A car plant assembles electric axle drives at a line of stations. Each drive weighs about 120 kg, measures roughly 730 × 510 × 540 mm, and needs work on all four sides. Fitters now walk round it, and cranes move it on. The plant needs a driverless floor vehicle with a work bench on top. It carries one drive and its loose parts between stations, and lets a fitter standing at one side bring each side of the drive to the front and keep it there.

The floor is level, dry concrete indoors, with shallow hollows and short ramps. People walk beside the vehicle, so it must detect them all round and meet ISO 3691-4. Anyone must be able to stop it from any side. Electrical faults must be repairable without dismantling the bench.

It must take two VDA KLT 3147 containers. The existing 48 V docks press two contacts, 92 mm apart and 308 mm above the floor, up to 40 mm into the vehicle's side.

| Target | Value |
|---|---|
| Vehicles a year | 60 |
| Payload | 300 kg |
| Gross mass, for the floor hoist | up to 900 kg |
| Length × width | up to 2,000 × 1,100 mm |
| Turning circle in the aisle | up to 2.2 m |
| Speed, loaded, on a 2% ramp | at least 1.0 m/s |
| Stopping distance, loaded | up to 0.8 m |
| Shift on one charge, half of it moving | 8 h |
| Floor unevenness at any driven wheel | 10 mm up or down |
| Height of the working surfaces | 700 to 950 mm |
| Reach from the vehicle's edge to the drive's centre | up to 550 mm |
| Force asked of the fitter to bring another side forward | up to 100 N |
| Play of the held drive, 400 mm from its centre | up to 0.6 mm |
| Push on any control or handhold at the bench | 250 N |
| Cost per vehicle | up to €45,000, with under €60,000 of tooling in all |

## Design

**1. What the loads ask for**

I size the drives at the gross limit of 900 kg. A 2% ramp, 2% rolling resistance and 0.3 m/s² of acceleration need 900 × (0.196 + 0.196 + 0.3) = 623 N. On two 200 mm wheels that is 31 Nm each. I plan for 450 kg empty.

**2. Turning in a 2.2 m aisle**

- A rectangle at the size limits sweeps 2.28 m even when it turns about its own middle, so the body must be smaller. I take 1,760 × 970 mm over a bumper with rounded corners. It sweeps 1.93 m.
- A single steered wheel in front of a fixed rear axle would be simpler. With a 1,240 mm wheelbase and this body, its far corner would sweep a circle of about 3.1 m.
- So two driven wheels stand at mid-length, 620 mm apart, with a swivel caster near each corner. The casters have twin wheels, because one wide tread would scrub as it swivels.

**3. Keeping the driven wheels on the floor**

- Wheels fixed to the chassis would lose contact in a 10 mm hollow. Sprung casters would let the bench sink under load. I spring the driven wheels.
- Each wheel sits on an arm pivoted on the far side of the vehicle, 450 mm away. A swing of 1.5° gives 11.8 mm each way. A 150 mm arm would tilt the wheel 4.5° for the same travel.
- The spring is compressed 31 mm at about 48 N/mm, so it gives 1.49 kN. At the wheel this is 1.49 × 350/450 = 1.16 kN, and the arm's weight adds about 0.2 kN.
- At peak torque the wheel pulls 100 Nm / 0.1 m = 1,000 N, 107 mm from the beam's axis. An open 80 × 50 × 4 channel would twist about 8°. The closed tube twists less than 0.1°.

**4. Motor, reducer and brake**

- A 400 W, 48 V servo motor gives 1.27 Nm at 3,000 rpm. Through 28:1 this is 33 Nm after losses, against the 31 Nm needed, at 107 rpm or 1.12 m/s.
- The wheel reducer's own taper bearings are rated for 800 kg, so the arm needs no wheel bearings.
- A 2 Nm spring brake on each motor holds 56 Nm at the wheel without power.

**5. Bringing four sides to one fitter**

- A motorised table needs a gear ring, a drive and guarding. The cost aim speaks against that. The table turns by hand on a gearless four-point slewing ring of 400 mm.
- It stands 420 mm ahead of the middle, inside the front casters at 620 mm. With 300 kg there and 600 kg of vehicle centred, a front caster carries (252 + 300)/2 = 276 kg against its 400 kg rating, without help from the driven wheels.
- Two acetal pads brake the table with about 11 Nm. A 250 N push on the handle makes up to 88 Nm, so friction cannot hold it. A sprung 24 mm pin enters one of four hardened bushes, 300 mm from the centre.
- A lever draws the pin out by 26 mm. A safety switch sees the pin, and the vehicle travels only with the table locked.
- The pin is a diamond. It bears sideways and is free toward the table's centre, so small errors in the bushes' radius do not jam it.

**6. A fixed bench**

The aluminium deck lies at 785 mm and the table at 827 mm. Both suit standing work, so a lift would add only cost. The deck stands on a frame of 40 × 120 profile, held to the chassis by four M12 bolts and two dowels. Five steel posts carry the drive, and two pins locate it. A clamp screw in the head post, turned by hand, presses the drive against both pins.

**7. Faults repaired from the side**

- Equipment bolted under the deck would mean lifting the bench for each fault. Instead, the battery and two equipment trays slide out through windows in the side walls.
- The trays plug themselves in as they slide home, so no loose cable crosses their openings. Tray wiring runs at 425 to 440 mm and the fixed harness crosses above at 466 mm or higher.
- Lengthwise, power leads keep to one side and nearly all signal leads to the other. Motor cables hang in a free loop above the arms and run between the two.

**8. Seeing people**

Four 270° laser scanners hang at the corners and look through an open slot at 188 mm, so each side is seen from both its corners. The bumper below is passive, with steel bars behind it. Each face has a stop button.

**9. Processes for 60 a year**

- Chassis: laser-cut S235 plates with tabs, welded. No press tools are needed.
- Arms: welded first; the bush seats and flange holes are then finished in one jig. Precision plates are milled loose and bolted on.
- Side and end covers: one aluminium extrusion, which includes the light groove and the panel's seat.
- Corners: vacuum-formed ABS, 120 of each hand a year. Injection moulds would take too much of the tooling budget. The shape must release along the diagonal.
- Bumper: rotationally moulded HDPE. One half fits both ends, so one mould serves.
- Bought: motors, reducers, wheels, casters, slewing ring, battery, scanners and controls.

**10. Order of assembly**

1. Weld and coat the chassis.
2. Build both arms under one frame on the bench, and bolt this module in from below.
3. Fit casters, plinth and bumper.
4. Fit floor units, sockets and scanners, and lay the harness through the open top.
5. Bolt on the bench, built complete with ring and lock.
6. Slide in battery and trays.
7. Fit panels, covers, corners and skirts.
8. Fit lever, brake pads, table and posts.

For service, with the vehicle raised and the plinth off, a driven wheel comes off sideways and then down.

**11. Check against the brief**

- Volume: met in the choice of processes. 60 vehicles need 120 bumper halves and 120 corners of each hand a year, under three a week from each mould. The tools are extrusion dies, forming moulds, one bumper mould and a press tool for the skirt's corners.
- Payload 300 kg: to be tested. The casters carry it, as worked above; the slewing ring's load rating is still to be confirmed.
- Gross mass: the parts add up to an estimated 510 kg empty, 60 kg over my plan. That makes about 810 kg; to be weighed.
- Size: met, 1,760 × 970 mm.
- Turning circle: met, 1.93 m.
- Speed: met by calculation, 1.12 m/s.
- Stopping: at 900 kg down a 2% ramp, rolling resistance cancels the slope, and the brakes give 1,120/900 = 1.24 m/s². With 0.2 s of reaction that is 0.73 m; to be tested.
- Shift: 3.07 kWh over 8 h allows 384 W. Controls take about 190 W and half-time travel about 125 W; to be tested. Aged to 80% of its capacity, the battery allows only 307 W against these 315 W, so it must be larger or the controls must draw less.
- Unevenness: met, 11.8 mm each way.
- Working height: met, 785 and 827 mm.
- Reach: met, 485 mm to the table's axis and at most about 520 mm to the drive's centre, which lies a little off that axis.
- Hand force: an estimated 20 to 30 Nm at the 352 mm handle radius is 57 to 85 N; to be tested with the brake named below held off.
- Play: to be tested. Bush and guide allow 0.32 mm at the pin, or 0.43 mm at 400 mm from the centre; the slewing ring's own clearance adds to that. Left loose, the drive's 16.3 mm holes would add 0.3 mm on their 16 mm pins, which makes at least 0.73 mm. The M10 clamp screw takes up this 0.3 mm: 1 Nm at its head gives about 500 N, against about 240 N of friction on the posts. The ring's share is to be tested against the remaining 0.6 − 0.43 = 0.17 mm.
- 250 N push: met for the lever and the handle's foot. The lever's thread root sees 250 × 178/151 = 295 MPa, in tempered 42CrMo4, which yields at 750 MPa or more. At the top of the handle the push pulls its M10 screw with about 7 kN, well below its preload of some 20 kN. Not yet shown for the handle's tip: its M10 stud is pulled with 250 × 121/8.5 = 3.6 kN and must be preloaded beyond that. The tightening torque is still to be set, and the round tip needs flats for a spanner.
- Containers and docks: met for the containers, and by size for the docks. Conical pins hold the containers, and the contact plates lie at the given height and spacing. On 14 mm frames they would lie 28 mm behind the skin, and the bumper stands out another 20 mm, which makes 48 mm. The frames are therefore 34 mm thick and bring the plates to 28 mm behind the bumper. That leaves the docks 12 mm of stroke to press with; to be tested at a dock.
- A stop from any side: met, with a button on each face.
- All-round detection and ISO 3691-4: to be tested.
- Repair with the bench in place: met for the battery and both trays. Converter, buffer battery, brake relay and chopper stand on the chassis floor; reaching them through the front wall's window is to be tested.
- Cost: not costed, neither the vehicle nor its tools. Both must be priced against the €45,000 and €60,000 before release. The hand-turned table, formed corners, shared bumper mould and laser-cut chassis serve it.

A trade-off I accept:

- The four casters are unsprung, so one may lift on a twisted floor. A front caster then carries about (900 − 280)/2 = 310 kg, because the driven wheels take about 280 kg.

In the deepest hollow, full braking needs a grip of about 0.55. This stays open, because polyurethane on dusty concrete can give less. The stop is to be tested there too, and if a wheel slides, the arm springs must press harder.

One thing I do not accept: if the table turns faster than about 30° a second, the pin skips its bush and the table runs on, which can trap a hand. Safe turning by hand is therefore missed. Before release, the table needs a spring brake that is off only while the fitter squeezes a grip on the pin's lever; to be tested on a loaded table after a 250 N push. Still to be worked out are the brake's torque, its place under the table and the linkage from the grip. The model still lacks this brake and its grip.

design.py (build123d, millimetres) builds the pieces and their assembly, and ends with product, the parts list, where each made piece names the folder of its shop programs. Its other words: bodies: what moves as one, the first standing still; joins: how the copies of a body hold; joints: a tree, each at 0 in the pose drawn; stops: copies that meet at the end of a range; loops: pins that close a linkage; couples: gears, screws, belts and cables; rolls: how it runs on the floor; springs: their two ends; cables: drawn only; order: each copy with the way it comes from, and how far; show: about six seconds of the product at work; along: threaded on before the wire is fixed; carries: the load of its use; yearly: how many are made in a year; spec: the ratings, loads, sizes and flows of such a product; drives: what moves each axis; tools: tool points with their payload. Part 1 of 6:

FILE: design.py
"""Assembly AGV: a differential-drive floor vehicle with a bench deck and a hand-indexed turntable.

+x is the front (display), -y the control side, +y the charging side. "Depth" is measured inward from the white skin.
"""
import math
from functools import cache
from itertools import cycle

from build123d import *


# ---------------------------------------------------------------- body
HALF_LENGTH, HALF_WIDTH, CORNER_R = 860, 465, 95
CORNER_X, CORNER_Y = HALF_LENGTH - CORNER_R, HALF_WIDTH - CORNER_R
BODY_TOP, BAND_TOP, BAND_BOTTOM = 550, 271, 206
SIDE_SEAM, END_SEAM, SIDE_SILL_SEAM, END_SILL_SEAM, SEAM = 510, 133, 558, 200, 2
SHELL, BLEND, SCOOP_BLEND, RUN_OUT, BAND_LIP, BOND = 3.5, 16, 10, 0.2, 12, 0.2
FORM_TILT, TRIM_R = 5, 7.5  # the corner pieces leave their forming tools along the diagonal and so much upward; the router leaves this radius
FLANGE_T, FLANGE_DEPTH, COVER_SCREW_DEPTH, CORNER_HOLE = 5, 73, 63, 10
SLEEVE, SLEEVE_FLANGE = (6.4, 9), 1.5  # plastics are screwed down through steel sleeves in wide holes
COVER_TOP = BODY_TOP - FLANGE_T + SHELL
SKIN = [(CORNER_R, COVER_TOP), (45.5, COVER_TOP, 8), (15, 516, 30), (0, 460, 40), (0, 180)]  # depth, height, radius
BAND_SKIN = [(SHELL + BOND, 400), (SHELL + BOND, BAND_TOP, 30), (11, 246, 40), (3, 219, 8), (15, 140)]  # the skins run on past the trimmed edges
CHEEK = [(-2, 470), (3, 438, 60), (11, 361, 6), (6.4, 353, 10), (6.4, 340), (-2, 340)]
JAW = [(-2, 452), (7, 350), (9, 298, 10), (-RUN_OUT, 289, 10), (-RUN_OUT, 280), (-2, 280)]
STRIPE_FIELD = [(470, 240), (818, 240), (618, 496), (470, 496)]  # along the side, height
CHEEK_FIELD = [(90, 240), (430, 240), (195, 496), (90, 496)]  # along the end, height
SEAM_FIELD = [(90, 240), (335, 240), (135, 496), (90, 496)]
PANEL_DEPTH, PANEL_T, PANEL_BOTTOM, PANEL_TOP, PANEL_SCREW_Z, PANEL_HOLE = 42, 2, 256, 358, 348, 6.6
SIDE_NOTCH = [(400, 255), (572, 255), (572, 279), (522, 360), (400, 360)]
SIDE_SCOOP = [(400, 226), (636, 226), (657, 263), (581, 386), (400, 386)]
END_NOTCH = [(20, 255), (230, 255), (230, 279), (165, 360), (20, 360)]
END_SCOOP = [(20, 226), (278, 226), (298, 263), (200, 386), (20, 386)]
SIDE_WINDOW = [(480, 515), (480, 495), (672, 495, 30), (753, 450, 12), (900, 450), (900, 515)]
END_WINDOW = [(272, 515, TRIM_R), (284, 498, 9), (353, 450, 9), (500, 450), (500, 515)]
LENS_T, LENS_LAP = 3, 10  # a lens is bonded behind its window
LAMP_Z, LAMP_BOARD, LAMP_BOARD_OUT, LAMP_SCREW_U, BOARD_T = 483, (116, 40), 36, 52, 1.6
LAMP_BRACKET_T, LAMP_NECK, LAMP_BRACKET_SCREWS = 2, 40, [(-11, 0), (11, 0)]
STRIP_Z, STRIP_FLOOR = 505, 26
COVER_SECTION = [(FLANGE_DEPTH, BODY_TOP), (47, BODY_TOP, 8), (14.5, 515, 0.5), (STRIP_FLOOR, 515), (STRIP_FLOOR, 495), (9.4, 495, 0.5), (0, 460, 40),
                 (0, 386, SCOOP_BLEND), (42, 360), (44, 360), (44, 341), (49, 341), (49, 363), (43, 363), (3, 387.7, SCOOP_BLEND - 3), (3, 459.6, 37), (11.7, 492),
                 (29, 492), (29, 518), (21.5, 518), (46.5, 545), (FLANGE_DEPTH, 545)]
STRIP_SECTION = [(10.5, 495.5), (STRIP_FLOOR, 495.5), (STRIP_FLOOR, 497), (12.5, 497), (16.7, 513), (STRIP_FLOOR, 513), (STRIP_FLOOR, 514.5), (15.5, 514.5)]
SILL_SEAT, SILL_FLANGE = 224, 4
SILL_SECTION = [(20, BAND_BOTTOM), (5, BAND_BOTTOM, 2), (3, 219, 5), (9, 231, 4), (30, 237, 10), (38, 259, 1), (41, 259), (41, PANEL_BOTTOM), (44.2, PANEL_BOTTOM),
                (44.2, 266), (47.2, 266), (47.2, 228), (78, 228), (78, SILL_SEAT), (44.2, SILL_SEAT), (44.2, 253), (39, 253), (32.3, 234.5, 13), (11, 228.4, 1),
                (6.1, 218.5, 2), (7.6, 209), (20, 209)]
SIDE_COVER_SCREWS, END_COVER_SCREWS = [-450, -150, 150, 450], [-95, 95]
SIDE_PANEL_SCREWS, END_PANEL_SCREWS = [-285, 0, 285], [-108, 108]
SIDE_SILL_SCREWS, END_SILL_SCREWS = [-450, 0, 450], [-110, 110]
CORNER_SCREWS = [(-225, CORNER_R - COVER_SCREW_DEPTH), (-50, CORNER_R - COVER_SCREW_DEPTH), (CORNER_R - COVER_SCREW_DEPTH, -50), (CORNER_R - COVER_SCREW_DEPTH, -205)]
HATCH, HATCH_KNOB, PANEL_COLLAR, SPARE_HOLES = (-111, 130), (28, 14), (20, 1.5), [-170, -140]
SIDE_STOP, END_STOP, CAMERA, SOUNDER = (-320, 303), (-158, 290), (0, 300), (184, 292)
CONTROL_AT, CONTROL_PLATE = (206, 308), (104, 74)
CONTROL_HOLES = [(-20.5, 17), (-20.5, -17), (20.5, 17), (20.5, -17)]
CONTROL_SCREWS = [(x, y) for x in (-44, 44) for y in (-28, 28)]
BUTTON_HOLE = 22.3  # IEC 60947-5-1
CONTACTS, CONTACT_FRAME, CONTACT_PLATE = [(-46, 308), (46, 308)], (84, 96, 34), (62, 76, 6)  # far side; the docks reach 40 mm in from the bumper
CONTACT_SCREWS, CONTACT_STUD, FRAME_SCREWS = [(x, y) for x in (-22, 22) for y in (-29, 29)], (0, -20), [(-24, 0), (24, 0)]
CONTACT_TUBE_L, LUG = 36, (16, 2, 20)  # the lug's offset, palm and barrel
DISPLAY, DISPLAY_AT, DISPLAY_TILT, DISPLAY_WINDOW = (190, 130, 30), (11, 472), 12, (194, 401, 538)
DISPLAY_SCREWS = [(x, 96) for x in (-30, 30)]
VESA = [(x, y) for x in (-37.5, 37.5) for y in (-47.5, 27.5)]  # VESA 75

# ---------------------------------------------------------------- bumper and plinth
FLOOR_Z, FLOOR_T, FLOOR_DEPTH = 170, 6, 11
BUMPER_WALL, BUMPER_PARTING, BUMPER_SCREW_DEPTH, BUMPER_HOLES = 4, 158, 32, (12, 22)
BUMPER_SECTION = [(-19, FLOOR_Z, 10), (-20, 149, 12), (10, 124, 12), (52, 124, 7), (54, BUMPER_PARTING), (53.4, FLOOR_Z, 7)]
BUMPER_SCREWS = [(x, s * (HALF_WIDTH - BUMPER_SCREW_DEPTH)) for x in (70, 390, 710) for s in (-1, 1)] + [(HALF_LENGTH - BUMPER_SCREW_DEPTH, y) for y in (-240, 240)]
BACKING, BACKING_DEPTH, SIDE_BACKINGS = (500, 5, 30), 54.5, [-420, 420]  # steel bars behind the bumper take a knock off its screws
PLINTH_X, PLINTH_Y, PLINTH_CUT, PLINTH_BOTTOM, PLINTH_T, PLINTH_FLANGE = 745, 350, 55, 20, 2, 32
PLINTH_SIDE_SCREWS, PLINTH_END_SCREWS, PLINTH_LAP_X, PLINTH_LAP_Z = [-600, -200, 200, 600], [-200, 200], 653, [53, 140]
BRACE_T, BRACE_H, BRACE_END_Y, BRACE_PAIR, PLINTH_LAP = 3, 30, 231, 30, 14  # a strap behind each cut corner takes the knocks

# ---------------------------------------------------------------- chassis
FLOOR_TOP = FLOOR_Z + FLOOR_T
TOP_T, TOP_DEPTH = 8, 53
TOP_Z = BODY_TOP - FLANGE_T - TOP_T
WALL_T, WALL_DEPTH = 5, 120
CORE_X, CORE_Y = HALF_LENGTH - WALL_DEPTH, HALF_WIDTH - WALL_DEPTH
BAY_Y = CORE_Y - WALL_T
BULKHEAD_X, BULKHEAD_T = 145, 6
ARCH_X, ARCH_Y, ARCH_TOP = 76, 385, 206  # a wheel comes out sideways once the plinth is off
TAB, TAB_H, SIDE_TABS, CROSS_TABS = 40, 5, [-400, 400], [-315, 315]
WINDOW_Z, MIDDLE_WINDOW_Z, CABLE_WINDOW_X = (280, 512), 365, 590
BAY_X, BAY_W, SLIDE_Z, BAY_TOP = 338, 334, 274, 512  # battery and trays slide out through windows in the side walls
SLIDE, SLIDE_T, SLIDE_HOLE, DRAWER_W = 30, 4, 18, BAY_W - 4
SLIDE_X = BAY_W / 2 + SLIDE_T
ISOLATOR, ISOLATOR_Z, ISOLATOR_SCREWS = (72, 72, 45), 308, [(x, y) for x in (-27.5, 27.5) for y in (-27.5, 27.5)]  # behind the hatch; on the far wall the charge socket takes these holes
RELEASE, RELEASE_X, RELEASE_SCREWS = (48, 48, 45), 84, [(-18, 18), (18, -18)]  # brake release, beside the isolator
GRIP, GRIP_OUT, GRIP_HOLDER, GRIP_X, GRIP_SCREWS = (28, 70), 38, (64, 48, 20), -76, [(-25, -15), (25, 15)]  # its hold-to-run grip, on the other side
STRIP_SOCKET_AT, STRIP_PLUG_L, STRIP_LEAD_X = (528, 430), 43, SIDE_SEAM - 25  # a side cover is unplugged here
ANTENNA, ANTENNA_AT, ANTENNA_STUD = (46, 18), (-675, 400), (12, 16)  # outside the steel, behind a plastic corner
GROMMETS, GROMMET_HOLE = [(y, 485) for y in (-285, 285, 0)], 64
CASTER_X, CASTER_Y, CASTER_WHEEL, CASTER_TRAIL, CASTER_PLATE, PAD_T = 620, 225, 125, 45, (110, 140), 10
CASTER_TREAD, CASTER_GAP, CASTER_CROWN = 30, 16, 2  # twin wheels roll round the swivel, where one wide tread would scrub
CASTERS = [(sx * CASTER_X, sy * CASTER_Y) for sx in (1, -1) for sy in (1, -1)]
CASTER_HOLES = [(x, y) for x in (-40, 40) for y in (-52.5, 52.5)]  # 105 x 80 hole pattern, set across so that a driver passes the wheels
BRACKET_T, SILL_BRACKET_T, BRACKET_W, BRACKET_TOP, BRACKET_HOLES = 3, 5, 54, 270, [(x, 258) for x in (-15, 15)]
SIDE_STAYS, END_STAYS, STAY_Z, STAY_TIP = [-675, 675], [-270, 270], 209, 9.5
SCAN_Z, SCAN_WINDOW, HOOD_D, HOOD_HOLE = 188, 22, 92, 100  # the whole window looks through the slot above the bumper
SCANNER_OUT, SCANNER_TOP, SHELF_Z, SCANNER_T = 43, 310, 316, 4
LEVELLER_D, LEVELLER_L, LEVELLER_HEAD, LEVELLER_PCD = 10, 17, 4, 52  # three hollow screws level each scan plane
SCANNER_WALL_HOLES = [(x, z) for x in (-68, -30) for z in (346, 374)]
READER_X, READER_SCREWS = 703, [(0, -26), (0, 26)]
BATTERY, BATTERY_SCREW_Y, BATTERY_FLANGE = (DRAWER_W, 440, 230), 232, (30, 4)
# A tray plugs itself into a socket on the bridge as it slides home; two level screws through its front hold it to the side wall.
TRAY_Y, TRAY_T, TRAY_FRONT, TRAY_EAR, TRAY_GRIP, TRAY_GRIP_AT = 32, 3, 54, 28, (100, 26), (-75, 31)
TRAY_TOP = SLIDE_Z + TRAY_T
TRAY_SCREWS = [(s * 178, TRAY_FRONT - TRAY_EAR / 2) for s in (-1, 1)]
RACK, RACK_GAP, RACK_NOSE, RACK_PIN, RACK_PIN_X = (256, 30, 50), 1, (204, 12, 32), (10, 26), 116  # the guide pins enter first, and draw the tray 3 mm into line
RACK_PLUG_Y, RACK_SOCKET_Y = TRAY_Y + RACK[1] / 2, TRAY_Y - RACK_GAP - RACK[1] / 2
BRIDGE_SCREWS = [(sx * (SLIDE_X - SLIDE_HOLE), sy * RACK_SOCKET_Y) for sx in (-1, 1) for sy in (-1, 1)]
# Units on the trays, the bridge and the floor: length, width, height, plugs, places (x, y, turn).
POWER_UNITS = {"Servo drive": (150, 45, 110, 6, [(270, 100), (270, 155)]), "Minus bar": (80, 36, 30, 6, [(428, 155)]), "Precharge unit": (70, 40, 40, 3, [(428, 100)]),
               "Contactor": (56, 56, 70, 6, [(303, 215), (217, 215), (303, 277), (217, 277)]), "Input diodes": (80, 36, 40, 5, [(428, 205)]),
               "Branch fuses": (120, 50, 40, 11, [(426, 312)]), "Fuse holder": (80, 40, 35, 4, [(428, 255)]), "Power plug": (*RACK, 26, [(BAY_X, RACK_PLUG_Y)])}
CONTROL_UNITS = {"Computer": (190, 110, 55, 11, [(286, -125)]), "Gyro": (36, 36, 22, 1, [(475, -230, 90)]), "Safety controller": (240, 90, 85, 26, [(311, -230)]),
                 "Radio switch": (110, 60, 35, 5, [(425, -310)]), "Control plug": (*RACK, 46, [(BAY_X, -RACK_PLUG_Y, 180)])}
BRIDGE_UNITS = {"Power socket": (*RACK, 26, [(BAY_X, RACK_SOCKET_Y, 180)]), "Control socket": (*RACK, 46, [(BAY_X, -RACK_SOCKET_Y)])}
FLOOR_UNITS = {"Converter": (150, 80, 60, 7, [(600, -95)]), "Buffer battery": (100, 70, 80, 2, [(600, 10)]), "Brake relay": (130, 50, 60, 13, [(600, 95)]),
               "Brake chopper": (110, 46, 70, 3, [(534, 240, 90)])}
UNITS = {**POWER_UNITS, **CONTROL_UNITS, **BRIDGE_UNITS, **FLOOR_UNITS}
UNIT_EAR, UNIT_FOOT, PLUG_H = 8, 3.5, 10  # the units' screws end inside the tray, clear of the slide rails: 3.5 turns of M4, tightened to 1 Nm
DRIVER_BOARD, DRIVER_AT, STANDOFF_H = (110, 90), (450, -125, 90), 10
DRIVER_HOLES = [(x, y) for x in (-50, 50) for y in (-40, 40)]
DRIVER_PLUGS, LAMP_PLUG = [(x, y) for y in (38, -38) for x in (-36, -18, 0, 18, 36)], (0, -15)

# ---------------------------------------------------------------- drives and swing arms
TRACK, WHEEL_D, WHEEL_W, RATIO = 620, 200, 50, 28
AXLE_Z = WHEEL_D / 2
HUB_D, HUB_BORE, HUB_PILOT, HUB_WEB, HUB_PCD = 174, 150, 50, (33, 42), 78
HUB_Y = (TRACK - WHEEL_W) / 2
PIVOT_Y, PIVOT_Z, PIVOT_D, BUSH_D, BUSH_L, BUSH_FLANGE, ARM_SWING = -140, 240, 22, 25, 25, 1.5, 1.5
BEAM, BEAM_WALL, BEAM_R, BEAM_X, BEAM_SLOPE, BEAM_TAIL = (80, 50), 4, 8, 85, 16, 38  # a closed section takes the wheel's pull to the pivot
# Carrier and spring seat are milled loose and screwed to the welded arm. Their places count from the axle, in x and z.
CARRIER_X, CARRIER_Z, CARRIER_Y, CARRIER_T, CARRIER_BORE, REDUCER_PCD = (-78, 136), (-78, 92), 248, 14, 110, 132
ARM_FLANGE_X, ARM_FLANGE_Z, ARM_FLANGE_T, ARM_FLANGE_ROWS = (56, 136), (-50, 80), 12, (-36, 58)
CARRIER_SCREWS, CARRIER_DOWELS = ([(x, z) for x in xs for z in ARM_FLANGE_ROWS] for xs in ([78, 122], [98]))
BEAM_L = (CARRIER_Y - ARM_FLANGE_T - PIVOT_Y) / math.cos(math.radians(BEAM_SLOPE))
MOTOR_Y, MOTOR_FRAME, MOTOR_L, MOTOR_PCD, MOTOR_PILOT, MOTOR_SHAFT, BRAKE_L, ENCODER_L = 252, 80, 100, 90, 70, 14, 35, 25
MOTOR_PLUGS = [(16, 164, 150, 18), (0, 134, 148, 14), (-20, 104, 134, 14)]  # x, y, z, size
# Both arms hang under one frame, which is built on the bench and screwed to two ledges from below.
DRIVE_FRAME, DRIVE_FRAME_Z, DRIVE_FRAME_T, DRIVE_WINDOW = (274, 500), 300, 12, (190, 230)
LEDGE_Z, LEDGE_W, LEDGE_T = DRIVE_FRAME_Z + DRIVE_FRAME_T, 45, 12
BLOCK_X, BLOCK, BLOCK_SCREW_Y, BLOCK_DOWEL_Y, BLOCK_THREAD = 127, (20, 70, 85), 12, 27, 20  # two dowels aim each block's bore within 0.05 degrees
DRIVE_SCREW_YS, DRIVE_DOWEL_YS, FRAME_DOWEL_HOLE = [-195, -85, 85, 195], [-235, 235], 10.1
DOWEL_SLOT = 2  # the second dowel of each pair lies in a slot of the frame, so much longer than wide, and only sets the direction
PIVOT_PIN_L, END_PLAY, PIVOT_TUBE, TUBE_HOLE = 270, 0.6, (45, 23), 45.1
PIVOT_TUBE_L = 2 * (BLOCK_X - BUSH_FLANGE) - BLOCK[0] - END_PLAY
SPRING_Y, SEAT_Z, SEAT_T, SEAT_HALF, CUP_FLANGE, CUP_SPIGOT, CUP_HOLE = 210, 166, 20, 36, 4, 14, 36
SEAT_TOP, SEAT_EDGE, SEAT_W, SEAT_THREAD = SEAT_Z + SEAT_T, CARRIER_Y - SPRING_Y, 104, 20
SEAT_SCREWS, SEAT_DOWELS = ([(s * x, SEAT_Z + SEAT_T / 2 - AXLE_Z) for s in (-1, 1)] for x in (40, 20))
ARM_SPRING = dict(wire=8, outer=60, active_coils=6, free_length=137, fitted_length=DRIVE_FRAME_Z - SEAT_TOP - 2 * CUP_FLANGE)
BUFFER_D, BUFFER_H, POST_TOP, POST_THREAD = 40, 20, 296, 22
DROOP_ROD, DROOP_FLATS, DROOP_T = 90, 46, 10  # the nut ends the downward travel; run down, it draws the spring up and lifts the wheel off the floor
BUFFER_Z = round(DRIVE_FRAME_Z - CUP_FLANGE - CUP_SPIGOT - (SPRING_Y - PIVOT_Y + BUFFER_D / 2) * math.tan(math.radians(ARM_SWING)) - BUFFER_H, 1)
DROOP_Z = round(LEDGE_Z + (SPRING_Y - PIVOT_Y + DROOP_FLATS / 2) * math.tan(math.radians(ARM_SWING)), 1)

# ---------------------------------------------------------------- deck
FRAME_X, FRAME_Y, RAIL_W, RAIL_H, SLOT_PITCH, CAP_T = 730, 340, 40, 120, 40, 4  # 40 x 120 profile, slot 8
SLOT = [(-4.1, 0), (-4.1, 4.5), (-10, 4.5), (-10, 7), (-4.5, 12.25), (4.5, 12.25), (10, 7), (10, 4.5), (4.1, 4.5), (4.1, 0)]
SLOT_LIP, CORE_D = 4.5, 6.8
DECK, DECK_TOP, DECK_T = (1570, 730), 785, 20
DECK_Z = DECK_TOP - DECK_T
RAIL_Z, RAIL_Y = DECK_Z - RAIL_H / 2, FRAME_Y - RAIL_W / 2
CROSS_XS = [RAIL_W / 2 - FRAME_X, 0, FRAME_X - RAIL_W / 2]
DECK_SCREWS = [(x, s * RAIL_Y) for s in (-1, 1) for x in (-560, -215, 100, 380, 660)] + [(CROSS_XS[0], 230), (CROSS_XS[2], 0)]
RISER_X, RISER_W, RISER_T, RISER_BOLT_Y, RISER_DOWEL_X, RISER_SCREWS, WELD_NUT_HOLE = 600, 110, 5, 372, 32, [-35, 35], 15
HEAD_SUNK = 1  # screw heads lie so much below the deck
SKIRT_T, SKIRT_OUT, SKIRT_TOP, SKIRT_KNEE, SKIRT_LIP, SKIRT_BOTTOM, SKIRT_LAP = 1.5, 97, 687, 651, 599, 553, 20
SIDE_SKIRT_SCREWS, END_SKIRT_SCREWS, SKIRT_LAP_Z = [-665, -399, -133, 133, 399, 665], [-275, 275], [564, 584]
TABLE_X, TABLE_D, TABLE_FLATS, TABLE_TOP, TABLE_T = 420, 780, 730, 827, 20
TABLE_Z, LIFTING_THREAD = TABLE_TOP - TABLE_T, 20  # the centre screw shuts the thread of the eye bolt by which the table is lifted
RING_OD, RING_SPLIT, RING_ID, RING_STEP, RING_OUTER_PCD, RING_INNER_PCD = 400, 352, 300, 5, 376, 326
RING_SEAT_D, RING_SEAT_T, RING_SEAT_PCD = 468, 10, 440
REGISTER, REGISTER_ID = 2, RING_ID - 2  # the deck's bore centres the outer ring, and the inner ring centres the table in this groove
TABLE_SCREWS = (RING_INNER_PCD, 6, 34)  # circle, count and first angle: none lies under a post's foot
LOCK_X, LOCK_Z, LOCK_D, LEVER_Y, LEVER_L, LEVER_DROOP, LEVER_SWING, KNOB_D = 184, 725, 16, -386, 194, 3, 60, 35
LEVER_HUB_D, LEVER_HUB, LEVER_D, KNOB_THREAD = 36, (-400, -343), 14, 10
LEVER_LEAN, SHAFT_HOLE = 7, 18  # the lever leans out, which leaves the fingers 25 mm beside the deck
INDEX_OFFSET, INDEX_D, INDEX_BUSH_D, INDEX_BUSH_L, CRANK_R, CRANK_T, LINK_L, LINK_T = 212, 24, 35, 20, 26, 12, 52, 4
LINK_PIN, LINK_SHOULDER, LINK_THREAD, LINK_HEAD = 8, 10, (6, 7), (13, 3)  # shoulder screws
# Between the bushes the pin rides on a steel ring under the table; the bushes sit in blind seats, flush with that ring
WEAR_RING, WEAR_RING_T, WEAR_RING_PCDS, WEAR_RING_THREAD, WEAR_RING_SUNK = (656, 544), 4, (642, 558), 10, 0.3
WEAR_RING_Z, INDEX_SEAT = TABLE_Z - WEAR_RING_T, INDEX_BUSH_L - WEAR_RING_T
GUIDE_D, GUIDE_COLLAR = 32, (38, 10)
INDEX_SHANK, INDEX_BORE, SEAT_PLAY = INDEX_D - 0.08, INDEX_D + 0.1, 0.06  # guide and bushes are bonded in their routed seats
NOSE_PILOT_D, NOSE_PILOT_L, NOSE_CONE_L = 23.5, 3, 3  # the pilot catches the turning table, and the cone behind it draws the table home
DIAMOND_W, DIAMOND_L, DIAMOND_ANGLE, DIAMOND_R = 21, 20, 30, 1  # the pin bears on two lands, and is free toward the table's centre
NOSE_BEVEL, MOUTH_BEVEL = (1, 0.6), (0.5, 0.3)  # width, height; above 30 degrees a second these bevels throw the pin out again, and the table runs on
DRAG_PAD, DRAG_BORE, DRAG_POCKET = (32, 30), (21, 22), (32.3, 15)  # two pads press on the ring with 74 N each and brake the table with 11 Nm
DRAG_PADS = [(TABLE_X + sum(WEAR_RING) / 4 * math.cos(a), sum(WEAR_RING) / 4 * math.sin(a)) for a in map(math.radians, (60, 120))]
DRAG_Z, DRAG_FLOOR = WEAR_RING_Z - DRAG_PAD[1], DECK_TOP - DRAG_POCKET[1]
DRAG_SPRING = dict(wire=2.2, outer=20, active_coils=4, free_length=32, fitted_length=DRAG_Z + DRAG_BORE[1] - DRAG_FLOOR)
INDEX_X, INDEX_Y, INDEX_STROKE = TABLE_X - INDEX_OFFSET, -INDEX_OFFSET, CRANK_R
CRANK_PIN = (LOCK_X + CRANK_R * math.cos(math.radians(LEVER_SWING / 2)), LOCK_Z + CRANK_R * math.sin(math.radians(LEVER_SWING / 2)))
LINK_FOOT_Z = round(CRANK_PIN[1] - math.sqrt(LINK_L ** 2 - (INDEX_X - CRANK_PIN[0]) ** 2), 2)
HOUSING, HOUSING_WALL, HOUSING_R, HOUSING_X, HOUSING_Y = (80, 100, 160), 6, 9, 196, -222.5
HOUSING_SCREWS = [(x, y) for x in (-28, 28) for y in (-34, 34)]
HOUSING_FLOOR = DECK_Z - HOUSING[2] + HOUSING_WALL
INDEX_BODY_D, INDEX_BODY, INDEX_TAIL, INDEX_NOSE = 25, (676, 750), 598, 821
FLAG_D, FLAG_T, FLAG_THREAD, SWITCH_Y, SWITCH_GAP, SWITCH_L = 70, 4, 12, -238, 2, 50  # the flag leaves the switch along its axis: 20 mm or more when unlocked
LINK_Y, CRANK_Y = INDEX_Y + INDEX_BODY_D / 2 + 4, INDEX_Y + INDEX_BODY_D / 2 + 8.5
LINK_SEATS = [LINK_Y - 0.5 + LINK_SHOULDER, LINK_Y + LINK_T + 0.5 - LINK_SHOULDER]  # where the shoulders stop, in the crank and in the index pin
LOCK_SPRING = dict(wire=1.8, outer=21, active_coils=9, free_length=90, fitted_length=INDEX_BODY[0] - HOUSING_FLOOR)
SHAFT_END = HOUSING_Y + HOUSING[1] / 2 + 6

# ---------------------------------------------------------------- fixture and nests
FOOT, FOOT_SCREWS, FOOT_DOWELS, DOWEL_DEPTH = (56, 130, 19), [(0, -52), (0, 52)], [(17, -52), (-17, 52)], 12
FOOT_TOP = TABLE_TOP + FOOT[2]
ROOT_SEAT, ROOT_THREAD, POST_DOWEL, POST_DOWELS = (18, 11), 20, (5, 12), [(9.5, -7), (-9.5, 7)]  # an M10 screw from below and two dowels hold each post on its foot
POSTS = {"Fork post": (375, -140, 20), "Pin post": (136, 40, 90), "Head post": (338, 262, 0), "Short post": (522, 170, 0), "Side post": (664, 100, 0)}  # x, y, turn of the foot
FORK_POST = [(-23, 0), (23, 0), (23, 226, 8), (86, 275, 8), (86, 318), (68, 318), (68, 290, 6), (58, 272, 6), (-5, 272, 6), (-5, 318), (-23, 318)]
HEAD_POST = [(-18, 0), (18, 0), (18, 68, 3), (38, 68, 2), (38, 150), (-42, 150, 3), (-42, 186, 2), (-64, 186, 2), (-64, 68, 2), (-18, 68, 3)]
CLAMP_SCREW, CLAMP_HEAD, CLAMP_TIP = (10, 40), (32, 18), (-33, 170)  # in the head post's ear; turned by hand, it presses the drive against both locating pins; drawn 3 mm open, as when a drive is lifted in or out
SIDE_POST = [(-15, 0), (15, 0), (15, 96, 3), (72, 96, 2), (72, 176, 2), (15, 176, 3), (15, 229), (-15, 229)]
POST_T, PIN_POST, SHORT_POST = 25, (35, 50, 272), (40, 40, 78)
POST_PIN, POST_PIN_SHANK, POST_PIN_NOSE, POST_PIN_HEIGHTS = 16, (12, 20), (4, 14), {"Pin post": 44, "Short post": 34}  # the longer pin enters first
HANDLE_AT, HANDLE_FOOT, HANDLE_D, HANDLE_L, HANDLE_THREAD, TIP_D, TIP_L, TIP_STUD = (86, -112), (46, 12), 28, 252, 22, 18, 121, 16
HANDLE_SEAT = (18, 11)  # nothing hangs below the table, where fingers can go
TAG_AT, TAG, TAG_SCREWS = (364, -296), (150, 36, 30), [(-55, 18), (55, 18)]
ROUND_NEST, ROUND_NEST_AT, ROUND_POCKET = (160, 140, 118), [(-670, -290)], 124
BOX_NEST, BOX_NEST_AT, BOX_POCKET, POCKET_DEPTH = (185, 125, 120), [(-78, -290), (-112, 262)], (157, 97, 12), 60
NEST_R, NEST_RIM, SADDLE_EDGE = 5, 2, 1.5
NEST_THREAD = 24
NEST_SCREWS = {"round": [(-10, 30), (50, 30)], "box": [(-35, 0), (35, 0)], "saddle": [(0, 18), (0, 45)]}
SADDLE, SADDLE_AT, SADDLE_R, SADDLE_DIP = (42, 120, 80), [(-512, -300), (-275, -300)], 62, 22
HOLDER_AT, HOLDER_GAP, HOLDER_W, HOLDER_T, HOLDER_H, HOLDER_FLARE, HOLDER_SCREWS = (-500, -20), 19, 60, 6, 200, 32, [(-16, -42), (16, -42)]
REST_AT, REST_D, REST_H, REST_SEAT = [(10, -115), (-10, 100)], 44, 26, (11, 7)
STOP_BAR, STOP_BAR_AT, STOP_BAR_SCREWS = (160, 30, 20), (-320, -175), [(-68, 0), (68, 0)]
BIN, BIN_AT, BIN_BASE = (198, 297, 147), [(-681, 0), (-386, 200)], (173, 272)  # VDA KLT 3147
BIN_PIN, BIN_PIN_SHANK, BIN_PLAY = (12, 12), (8, 12), 2  # cones lead the container's base in
BIN_PIN_X, BIN_PIN_Y = (size / 2 + BIN_PLAY + BIN_PIN[0] / 2 for size in BIN_BASE)
BIN_PINS = [(x + dx, y + dy) for x, y in BIN_AT for dx, dy in ((-BIN_PIN_X, 60), (BIN_PIN_X, -60), (0, -BIN_PIN_Y), (0, BIN_PIN_Y))]

# ---------------------------------------------------------------- standard sizes
PITCH = {3: 0.5, 4: 0.7, 5: 0.8, 6: 1, 8: 1.25, 10: 1.5, 12: 1.75, 14: 2, 20: 2.5}
CLEAR = {3: 3.4, 4: 4.5, 5: 5.5, 6: 6.6, 8: 9, 10: 11, 12: 13.5}
TAP_DRILL = {3: 2.5, 4: 3.3, 5: 4.2, 6: 5, 8: 6.8, 10: 8.5, 12: 10.2, 14: 12, 20: 17.5}
CLINCH = {4: (5.4, 7.9), 5: (6.4, 8.7)}
SLIP, LEAD_IN = 0.03, 0.5  # a dowel is pressed into one piece and slips into the other
EDGE_BREAK, SHEET_BREAK = 0.5, 0.3  # on pieces too long for the tumbler, the cut edges that a hand meets are chamfered, and on thin sheet brushed
X, Y, Z = Vector(1, 0, 0), Vector(0, 1, 0), Vector(0, 0, 1)
QUARTERS = [(1, 1), (-1, 1), (-1, -1), (1, -1)]
BASE, HANGING = (Align.CENTER, Align.CENTER, Align.MIN), (Align.CENTER, Align.CENTER, Align.MAX)


# ================================================================ helpers
def on(x, y, z, up=Z, along=None):
    """A place whose z axis is up and whose x axis is along."""
    return Plane((x, y, z), x_dir=along or (Y if abs(Vector(up).X) > 0.9 else X), z_dir=up).location


def upright(depth):
    """A plane parallel to a face of the body: x to the right, y up, z outward."""
    return on(0, depth, 0, -Y)


def circle_of(diameter, count, start=0):
    return [(diameter / 2 * math.cos(a), diameter / 2 * math.sin(a)) for a in (math.radians(start + 360 * k / count) for k in range(count))]


def moved(spots, x, y, turn=0):
    c, s = math.cos(math.radians(turn)), math.sin(math.radians(turn))
    return [(x + u * c - v * s, y + u * s + v * c) for u, v in spots]


def outline(corners):
    """A sketch through corners (x, y) or (x, y, radius)."""
    points = [c[:2] for c in corners]
    clockwise = sum(a[0] * b[1] - b[0] * a[1] for a, b in zip(points, points[1:] + points[:1])) < 0
    with BuildSketch() as sketch:
        Polygon(*(points[::-1] if clockwise else points), align=None)
        for x, y, radius in (c for c in corners if len(c) > 2):
            fillet(sketch.vertices().sort_by_distance((x, y, 0))[0], radius)
    return sketch.sketch


def rounded_plate(length, width, radius):
    with BuildSketch() as sketch:
        RectangleRounded(length, width, radius)
    return sketch.sketch


def beside(points, distance, closed=False):
    """The corners of a path moved to its left."""
    result, count = [], len(points)
    for k, point in enumerate(points):
        here = Vector(point[:2])
        ways = [(here - Vector(points[k - 1][:2])).normalized()] if k or closed else []
        ways += [(Vector(points[(k + 1) % count][:2]) - here).normalized()] if k < count - 1 or closed else []
        a, b = Z.cross(ways[0]), Z.cross(ways[-1])
        corner = here + (a + b) * (distance / (1 + a.dot(b)))
        result.append((corner.X, corner.Y))
    return result


def bent(path, thickness, radius):
    """The section of a sheet that is bent along this middle line, with that inside radius."""
    sides = []
    for side in (1, -1):
        corners = beside(path, side * thickness / 2)
        for k in range(1, len(path) - 1):
            turn = (Vector(path[k]) - Vector(path[k - 1])).cross(Vector(path[k + 1]) - Vector(path[k])).Z
            corners[k] += (radius if turn * side > 0 else radius + thickness,)
        sides += corners[::side]
    return outline(sides)


def brushed(blank, thickness, below=math.inf):
    """A sheet whose long cut edges are broken, up to that height."""
    with BuildPart() as part:
        add(blank)
        cuts = part.faces().filter_by(GeomType.PLANE).filter_by(lambda face: 2 * face.area < thickness * face.outer_wire().length)
        chamfer(cuts.edges().filter_by(lambda edge: edge.length > 20 * thickness and edge.center().Z < below), SHEET_BREAK)
    return part.part


def along_x(section, length):
    """Extrudes a section in y and z evenly to both sides."""
    extrude(Plane.YZ.offset(-length / 2) * section, amount=length, dir=X)


def holes(place, spots, diameter, depth):
    """Holes that go down from a plane."""
    with Locations(*[place * Pos(x, y) for x, y in spots]):
        Cylinder(diameter / 2, depth, align=HANGING, mode=Mode.SUBTRACT)


def blind_threads(place, spots, size, depth):
    holes(place, spots, size, depth)
    holes(place, spots, TAP_DRILL[size], depth + 3 * PITCH[size])


def countersunk(place, spots, size, depth, below=0):
    """Seats for ISO 10642 screws."""
    holes(place, spots, CLEAR[size], depth)
    with Locations(*[place * Pos(x, y) for x, y in spots]):
        Cone(size / 2, 1.12 * size + below, 0.62 * size + below, align=HANGING, mode=Mode.SUBTRACT)


def circles(spots, diameter):
    """Round holes in the open sketch."""
    with Locations(*spots):
        Circle(diameter / 2, mode=Mode.SUBTRACT)


def windows(spots, length, width, radius):
    """Windows in the open sketch."""
    with Locations(*spots):
        RectangleRounded(length, width, radius, mode=Mode.SUBTRACT)


def turned(profile):
    """Revolves corners (diameter, z) about z."""
    revolve(Plane.XZ * outline([(c[0] / 2, *c[1:]) for c in profile]), Axis.Z)


def block(x, y, z, length, width, height, mode=Mode.ADD):
    with Locations((x, y, z)):
        Box(length, width, height, align=BASE, mode=mode)


def rod(place, diameter, length, mode=Mode.ADD):
    with Locations(place):
        Cylinder(diameter / 2, length, align=BASE, mode=mode)


def round_corner(section, side, end):
    """A section (depth, height) led along the side, round the corner and along the end; the origin is the corner's centre."""
    face = outline([(CORNER_R - c[0], *c[1:]) for c in section])
    with BuildPart() as part:
        revolve(Plane.XZ * face, Axis.Z, 90)
        extrude(Plane.YZ * face, amount=side, dir=-X)
        extrude(Plane.XZ * face, amount=end, dir=-Y)
    return part.part


def side_plane(depth):
    """Along the side and up, seen from inside the corner."""
    return Plane((-CORNER_X, CORNER_R - depth, 0), x_dir=X, z_dir=-Y)


def end_plane(depth):
    return Plane((CORNER_R - depth, -CORNER_Y, 0), x_dir=Y, z_dir=X)


def field(plane, corners, inset, slope):
    """A raised field of the skin, whose slanted flank runs out at that slope from a blended edge."""
    top, corners = plane(inset - RUN_OUT), beside(corners, inset * math.tan(math.atan(1 / slope) / 2), closed=True)
    with BuildPart() as part:
        loft([top * outline(corners), plane(inset + 24) * outline(beside(corners, -slope * 24, closed=True))], ruled=True)
        fillet(part.edges().sort_by_distance(top.from_local_coords((Vector(corners[1]) + Vector(corners[2])) / 2))[0], BLEND - inset)
    return part.part


def scoop(plane, notch, mouth, inset):
    """The flat bevels that lead from the skin down past a dark panel; their slanted edges are blended."""
    corners = [Vector(corner) for corner in mouth]
    normals = [Z.cross(b - a).normalized() for a, b in zip(corners, corners[1:] + corners[:1])]
    widths = [normal.dot(Vector(corner) - start) for normal, corner, start in zip(normals, notch, corners)]

    def section(depth):
        lines = [(n, n.dot(start) + width * depth / PANEL_DEPTH - inset * math.tan(math.atan2(PANEL_DEPTH, width) / 2)) for n, start, width in zip(normals, corners, widths)]
        return [tuple(Z.cross(a * v - b * u) / a.cross(b).Z)[:2] for (a, u), (b, v) in zip(lines[-1:] + lines, lines)]

    floor, rim = PANEL_DEPTH + 8, section(-RUN_OUT)
    top, inward = plane(inset - RUN_OUT), plane(1).origin - plane(0).origin
    with BuildPart() as surround:
        extrude(top * outline(beside(rim, -12, closed=True)), amount=floor + RUN_OUT, dir=inward)
        loft([top * outline(rim), plane(inset + floor) * outline(section(floor))], ruled=True, mode=Mode.SUBTRACT)
        middles = [top.from_local_coords((Vector(a) + Vector(b)) / 2) for a, b in zip(rim[1:4], rim[2:])]
        fillet([surround.edges().sort_by_distance(middle)[0] for middle in middles], SCOOP_BLEND - inset)
    with BuildPart() as part:
        extrude(plane(inset - 7) * outline(beside(rim, -10, closed=True)), amount=floor + 7, dir=inward)
        add(surround.part, mode=Mode.SUBTRACT)
    return part.part


def seen_as(side, end):
    """The room that has these outlines, seen from the side and from the end."""
    with BuildPart() as part:
        extrude(side_plane(-10) * outline(side), amount=400, dir=-Y)
        extrude(end_plane(-10) * outline(end), amount=400, dir=-X, mode=Mode.INTERSECT)
    return part.part


def deeper(section, by):
    """A section (depth, height) that runs downward, so much further in; its radii follow."""
    corners = beside(section, by)
    for k in range(1, len(section) - 1):
        a, b, c = (Vector(corner[:2]) for corner in section[k - 1:k + 2])
        corners[k] += tuple(radius - math.copysign(by, (b - a).cross(c - b).Z) for radius in section[k][2:])
    return corners


# ================================================================ covers
CORNER_SIDE, CORNER_END, RUN_ON = CORNER_X - SIDE_SEAM - SEAM, CORNER_Y - END_SEAM - SEAM, 90


def scoops(solid, inset):
    for plane, notch, mouth in ((side_plane, SIDE_NOTCH, SIDE_SCOOP), (end_plane, END_NOTCH, END_SCOOP)):
        solid -= scoop(plane, notch, mouth, inset)
    return solid


def skin_form(skin, inset):
    section = deeper(skin, inset)
    return round_corner([(CORNER_R, section[0][1])] * (skin[0][0] < CORNER_R) + [*section, (CORNER_R, section[-1][1])], CORNER_SIDE + RUN_ON, CORNER_END + RUN_ON)


@cache
def corner_form(inset):
    """The corner as a solid that runs on past its edges: its skin, or with inset the room behind the skin."""
    with BuildPart() as part:
        add(skin_form(SKIN, inset))
        stripe = field(side_plane, STRIPE_FIELD, inset, 1.2)
        for hollow, kept, slope in ((JAW, SEAM_FIELD, 1.5), (CHEEK, CHEEK_FIELD, 1.2)):
            cutter = round_corner(deeper(hollow, inset), CORNER_SIDE, CORNER_END)
            add(cutter - stripe - field(end_plane, kept, inset, slope), mode=Mode.SUBTRACT)
    return scoops(part.part, inset)


@cache
def band_form(inset):
    return scoops(skin_form(BAND_SKIN, inset), inset)


def cover_edge(notch, start, far):
    _, _, (x, z), (top_x, top), _ = notch
    return [(start, top), (top_x, top, TRIM_R), (x, z, TRIM_R), (x, BAND_TOP), (far, BAND_TOP), (far, BODY_TOP + 10), (start, BODY_TOP + 10)]


def band_edge(notch, mouth, start, far):
    (x, z), lip = notch[1], mouth[2][0] + 15
    return [(start, z), (start, BAND_BOTTOM), (far, BAND_BOTTOM), (far, BAND_TOP + BAND_LIP), (lip, BAND_TOP + BAND_LIP), (lip, BAND_TOP, TRIM_R), (x, BAND_TOP), (x, z, TRIM_R)]


def lens_edge(window, start):
    return [(max(x, start), z, *[r + LENS_LAP for r in corner[2:]]) for (x, z), corner in zip(beside(window, -LENS_LAP, closed=True), window)]


COVER_EDGES = cover_edge(SIDE_NOTCH, SIDE_SEAM + SEAM, HALF_LENGTH + 10), cover_edge(END_NOTCH, END_SEAM + SEAM, HALF_WIDTH + 10)
BAND_EDGES = band_edge(SIDE_NOTCH, SIDE_SCOOP, SIDE_SILL_SEAM + SEAM / 2, HALF_LENGTH + 10), band_edge(END_NOTCH, END_SCOOP, END_SILL_SEAM + SEAM / 2, HALF_WIDTH + 10)
LENS_EDGES = lens_edge(SIDE_WINDOW, SIDE_SEAM + SEAM), lens_edge(END_WINDOW, 0)
FLANGE_R = CORNER_R - FLANGE_DEPTH
COVER_PLAN = [(-CORNER_SIDE, FLANGE_R), (FLANGE_R, FLANGE_R, FLANGE_R), (FLANGE_R, -CORNER_END), (CORNER_R + 5, -CORNER_END), (CORNER_R + 5, CORNER_R + 5), (-CORNER_SIDE, CORNER_R + 5)]


def formed(form, inset, wall, edges):
    add(form(inset))
    add(form(inset + wall), mode=Mode.SUBTRACT)
    add(seen_as(*edges), mode=Mode.INTERSECT)


@cache
def make_corner_cover():
    with BuildPart() as part:
        formed(corner_form, 0, SHELL, COVER_EDGES)
        add(seen_as(SIDE_WINDOW, END_WINDOW), mode=Mode.SUBTRACT)
        extrude(outline(COVER_PLAN), amount=BODY_TOP, mode=Mode.INTERSECT)
        holes(Pos(0, 0, COVER_TOP), CORNER_SCREWS, CORNER_HOLE, SHELL)
    return part.part


@cache
def make_corner_band():
    with BuildPart() as part:
        formed(band_form, 0, SHELL, BAND_EDGES)
    return part.part


@cache
def make_lamp_lens():
    with BuildPart() as part:
        formed(corner_form, SHELL + BOND, LENS_T, LENS_EDGES)
    return part.part


LAMP_SEAT = upright(-LAMP_BOARD_OUT) * Pos(0, LAMP_Z)
LAMP_SCREWS = [(-LAMP_SCREW_U, 0), (LAMP_SCREW_U, 0)]


@cache
def make_lamp_bracket():
    back = BOARD_T + STANDOFF_H - LAMP_BOARD_OUT
    y, z = back - LAMP_BRACKET_T / 2, TOP_Z - LAMP_BRACKET_T / 2
    with BuildPart() as part:
        along_x(bent([(y, LAMP_Z), (y, z), (12, z)], LAMP_BRACKET_T, 2), LAMP_NECK)
        with BuildSketch(upright(back)):
            with Locations((0, LAMP_Z)):
                SlotCenterToCenter(2 * LAMP_SCREW_U, 14)
        extrude(amount=LAMP_BRACKET_T)
        holes(LAMP_SEAT, LAMP_SCREWS, 4.2, BOARD_T + STANDOFF_H)
        holes(Pos(0, 0, TOP_Z), LAMP_BRACKET_SCREWS, CLINCH[5][0], LAMP_BRACKET_T)
    return part.part


def mirrored(piece):
    with BuildPart() as part:
        add(piece)
        mirror(about=Plane.XZ, mode=Mode.REPLACE)
    return part.part

@cache
def make_mirrored_corner_cover():
    return mirrored(make_corner_cover())


@cache
def make_mirrored_corner_band():
    return mirrored(make_corner_band())


@cache
def make_mirrored_lamp_lens():
    return mirrored(make_lamp_lens())


def upper_cover(length, top_screws, panel_screws):
    along_x(outline(COVER_SECTION), length)
    holes(Pos(0, COVER_SCREW_DEPTH, BODY_TOP), [(x, 0) for x in top_screws], CLEAR[6], FLANGE_T)
    holes(upright(PANEL_DEPTH + PANEL_T), [(x, PANEL_SCREW_Z) for x in panel_screws], CLINCH[5][0], FLANGE_T)


@cache
def make_side_cover():
    with BuildPart() as part:
        upper_cover(2 * SIDE_SEAM, SIDE_COVER_SCREWS, SIDE_PANEL_SCREWS)
        chamfer(part.faces().filter_by(Axis.X).edges(), SHEET_BREAK)
        holes(upright(STRIP_FLOOR), [(STRIP_LEAD_X, STRIP_Z)], 7, 3)  # the LED strip's lead is potted here
    return part.part


@cache
def make_rear_cover():
    with BuildPart() as part:
        upper_cover(2 * END_SEAM, END_COVER_SCREWS, END_PANEL_SCREWS)
    return part.part


@cache
def make_front_cover():
    width, bottom, top = DISPLAY_WINDOW
    with BuildPart() as part:
        upper_cover(2 * END_SEAM, END_COVER_SCREWS, END_PANEL_SCREWS)
        with BuildSketch(upright(-1)):
            with Locations((0, (bottom + top) / 2)):
                RectangleRounded(width, top - bottom, 7)
        extrude(amount=-45, mode=Mode.SUBTRACT)
    return part.part


@cache
def make_light_strip():
    with BuildPart() as part:
        along_x(outline(STRIP_SECTION), 2 * SIDE_SEAM)
    return part.part


def sill(length, screws):
    with BuildPart() as part:
        along_x(outline(SILL_SECTION), length - SEAM)
        holes(Pos(0, COVER_SCREW_DEPTH, SILL_SEAT + SILL_FLANGE), [(x, 0) for x in screws], PANEL_HOLE, SILL_FLANGE)
    return part.part


@cache
def make_side_sill():
    return sill(2 * SIDE_SILL_SEAM, SIDE_SILL_SCREWS)


@cache
def make_end_sill():
    return sill(2 * END_SILL_SEAM, END_SILL_SCREWS)


def panel_blank(notch, screws, left=None, right=None, hole=PANEL_HOLE):
    """A dark panel that fills the notches of two corners, or ends at a seam."""
    slanted = [(notch[1][0] - SEAM, PANEL_BOTTOM, 7), (notch[2][0] - SEAM, notch[2][1] - 0.5), (notch[3][0] - 1, PANEL_TOP, 3)]
    square = lambda x: [(x, PANEL_BOTTOM, 1), (x, PANEL_TOP, 1)]
    add(outline((slanted if right is None else square(right)) + ([(-c[0], *c[1:]) for c in slanted] if left is None else square(left))[::-1]))
    circles([(x, PANEL_SCREW_Z) for x in screws], hole)


def stop_panel_blank():
    with BuildPart() as part:
        with BuildSketch():
            panel_blank(SIDE_NOTCH, SIDE_PANEL_SCREWS[:1], right=HATCH[0] - 0.5)
            circles([SIDE_STOP], BUTTON_HOLE)
            circles([(x, PANEL_SCREW_Z) for x in SPARE_HOLES], PANEL_HOLE)
        extrude(amount=PANEL_T)
    return part.part


@cache
def make_stop_panel():
    return brushed(stop_panel_blank(), PANEL_T)


@cache
def make_hatch():
    with BuildPart() as part:
        with BuildSketch():
            panel_blank(SIDE_NOTCH, SIDE_PANEL_SCREWS[1:2], left=HATCH[0] + 0.5, right=HATCH[1] - 0.5, hole=5)  # the thread keeps the knurled screw captive
        extrude(amount=PANEL_T)
    return part.part


def control_panel_blank():
    with BuildPart() as part:
        with BuildSketch():
            panel_blank(SIDE_NOTCH, SIDE_PANEL_SCREWS[2:], left=HATCH[1] + 0.5)
            windows([CONTROL_AT], 72, 65, 6)
            circles(moved(CONTROL_SCREWS, *CONTROL_AT), CLINCH[4][0])
        extrude(amount=PANEL_T)
    return part.part


@cache
def make_control_panel():
    return brushed(control_panel_blank(), PANEL_T)


@cache
def make_charging_panel():
    with BuildPart() as part:
        with BuildSketch():
            panel_blank(SIDE_NOTCH, SIDE_PANEL_SCREWS[::2])
            circles([SIDE_STOP], BUTTON_HOLE)
            for spot in CONTACTS:
                circles(moved([CONTACT_STUD], *spot), 24.5)
                circles(moved(FRAME_SCREWS, *spot), CLEAR[4])
        extrude(amount=PANEL_T)
    return part.part


@cache
def make_end_panel():
    with BuildPart() as part:
        with BuildSketch():
            panel_blank(END_NOTCH, END_PANEL_SCREWS)
            circles([END_STOP], BUTTON_HOLE)
            circles([CAMERA], 30.5)
            windows([SOUNDER], 18, 34, 5)
        extrude(amount=PANEL_T)
    return part.part


@cache
def make_control_plate():
    with BuildPart() as part:
        with BuildSketch():
            RectangleRounded(*CONTROL_PLATE, 5)
            circles(CONTROL_HOLES, BUTTON_HOLE)
            circles(CONTROL_SCREWS, CLEAR[4])
        extrude(amount=PANEL_T)
    return part.part


@cache
def make_contact_frame():
    width, height, thick = CONTACT_FRAME
    with BuildPart() as part:
        with BuildSketch():
            RectangleRounded(width, height, 16)
        extrude(amount=thick)
        chamfer(part.edges().group_by(Axis.Z)[-1], 2)
        with BuildSketch(Plane.XY.offset(thick)):
            RectangleRounded(CONTACT_PLATE[0] + 0.6, CONTACT_PLATE[1] + 0.6, 8.3)
        extrude(amount=-CONTACT_PLATE[2], mode=Mode.SUBTRACT)
        rod(Pos(*CONTACT_STUD, -6), 24, 6)  # keeps the stud away from the panel
        holes(Pos(0, 0, thick), [CONTACT_STUD], 10, thick + 6)
        holes(Pos(0, 0, thick - CONTACT_PLATE[2]), CONTACT_SCREWS, 5, 7)
        holes(Pos(0, 0, 7), FRAME_SCREWS, 5, 7)
    return part.part


@cache
def make_contact_plate():
    width, height, thick = CONTACT_PLATE
    with BuildPart() as part:
        with BuildSketch():
            RectangleRounded(width, height, 8)
        extrude(amount=thick)
        countersunk(Pos(0, 0, thick), CONTACT_SCREWS, 4, thick)
        countersunk(Pos(0, 0, thick), [CONTACT_STUD], 6, thick)
    return part.part


DISPLAY_FACE = Pos(0, *DISPLAY_AT) * Rot(90 - DISPLAY_TILT, 0, 0)


@cache
def make_display_bracket():
    behind = lambda v: (DISPLAY_FACE * Pos(0, v, -DISPLAY[2] - BRACKET_T / 2)).position
    low, high = behind(-60), behind(0)
    z = TOP_Z - BRACKET_T / 2
    knee = low + (high - low) * ((z - low.Z) / (high.Z - low.Z))
    with BuildPart() as part:
        along_x(bent([(low.Y, low.Z), (knee.Y, z), (112, z)], BRACKET_T, 3), 100)
        holes(DISPLAY_FACE * Pos(0, 0, -DISPLAY[2]), VESA, CLEAR[4], BRACKET_T)
        holes(Pos(0, 0, TOP_Z), DISPLAY_SCREWS, CLINCH[5][0], BRACKET_T)
    return part.part


# ================================================================ bumper and plinth
def bumper_form(inset):
    corners = [(*p, *[r - inset for r in c[2:]]) for p, c in zip(beside(BUMPER_SECTION, inset, closed=True), BUMPER_SECTION)]
    with BuildPart() as part:
        with Locations((CORNER_X, CORNER_Y)):
            add(round_corner(corners, CORNER_X - SEAM - inset, CORNER_Y))
        mirror(about=Plane.XZ)
    return part.part


@cache
def make_bumper():
    with BuildPart() as part:
        add(bumper_form(0))
        add(bumper_form(BUMPER_WALL), mode=Mode.SUBTRACT)
        holes(Pos(0, 0, FLOOR_Z), BUMPER_SCREWS, BUMPER_HOLES[0], 10)
        holes(Pos(0, 0, 135), BUMPER_SCREWS, BUMPER_HOLES[1], 15)
    return part.part


@cache
def make_bumper_backing():
    with BuildPart() as part:
        Box(*BACKING)
    return part.part


def side_plinth_blank():
    middle, top = PLINTH_T / 2, FLOOR_Z - PLINTH_T / 2
    with BuildPart() as part:
        along_x(bent([(middle, PLINTH_BOTTOM), (middle, top), (-PLINTH_FLANGE, top)], PLINTH_T, 2), 2 * (PLINTH_X - PLINTH_CUT - 2))
        block(0, 0, FLOOR_Z - 7, 2 * ARCH_X, 3 * PLINTH_FLANGE, 10, Mode.SUBTRACT)
        block(0, middle, PLINTH_BOTTOM, 2 * (ARCH_X - 3), PLINTH_T, ARCH_TOP + 4 - PLINTH_BOTTOM)  # guards the wheel arch
        holes(Pos(0, -18, FLOOR_Z), [(x, 0) for x in PLINTH_SIDE_SCREWS], CLEAR[6], PLINTH_T)
        holes(upright(0), [(s * PLINTH_LAP_X, z) for s in (-1, 1) for z in PLINTH_LAP_Z], CLEAR[5], PLINTH_T)
    return part.part


@cache
def make_side_plinth():
    return brushed(side_plinth_blank(), PLINTH_T)


LAP_Y = PLINTH_Y - 1.5 * PLINTH_T
PLINTH_CORNER = [(LAP_Y - PLINTH_CUT + PLINTH_T / 2, PLINTH_T / 2), (LAP_Y, PLINTH_CUT), (LAP_Y, PLINTH_X - PLINTH_LAP_X + PLINTH_LAP)]  # the sheet's middle line
CUT_FACE = on(*(Vector(PLINTH_CORNER[0]) + Vector(PLINTH_CORNER[1])) / 2, X - Y, X + Y) * Pos(0, 0, PLINTH_T / 2)
BRACE_SCREWS = [upright(0) * Pos(BRACE_END_Y, 0), *[CUT_FACE * Pos(s * BRACE_PAIR / 2, 0) for s in (-1, 1)], on(PLINTH_Y, PLINTH_X - PLINTH_LAP_X, 0, X)]
BRACES = [Pos(0, 0, PLINTH_LAP_Z[0]) * Rot(0, turn, 0) for turn in (0, 180)]
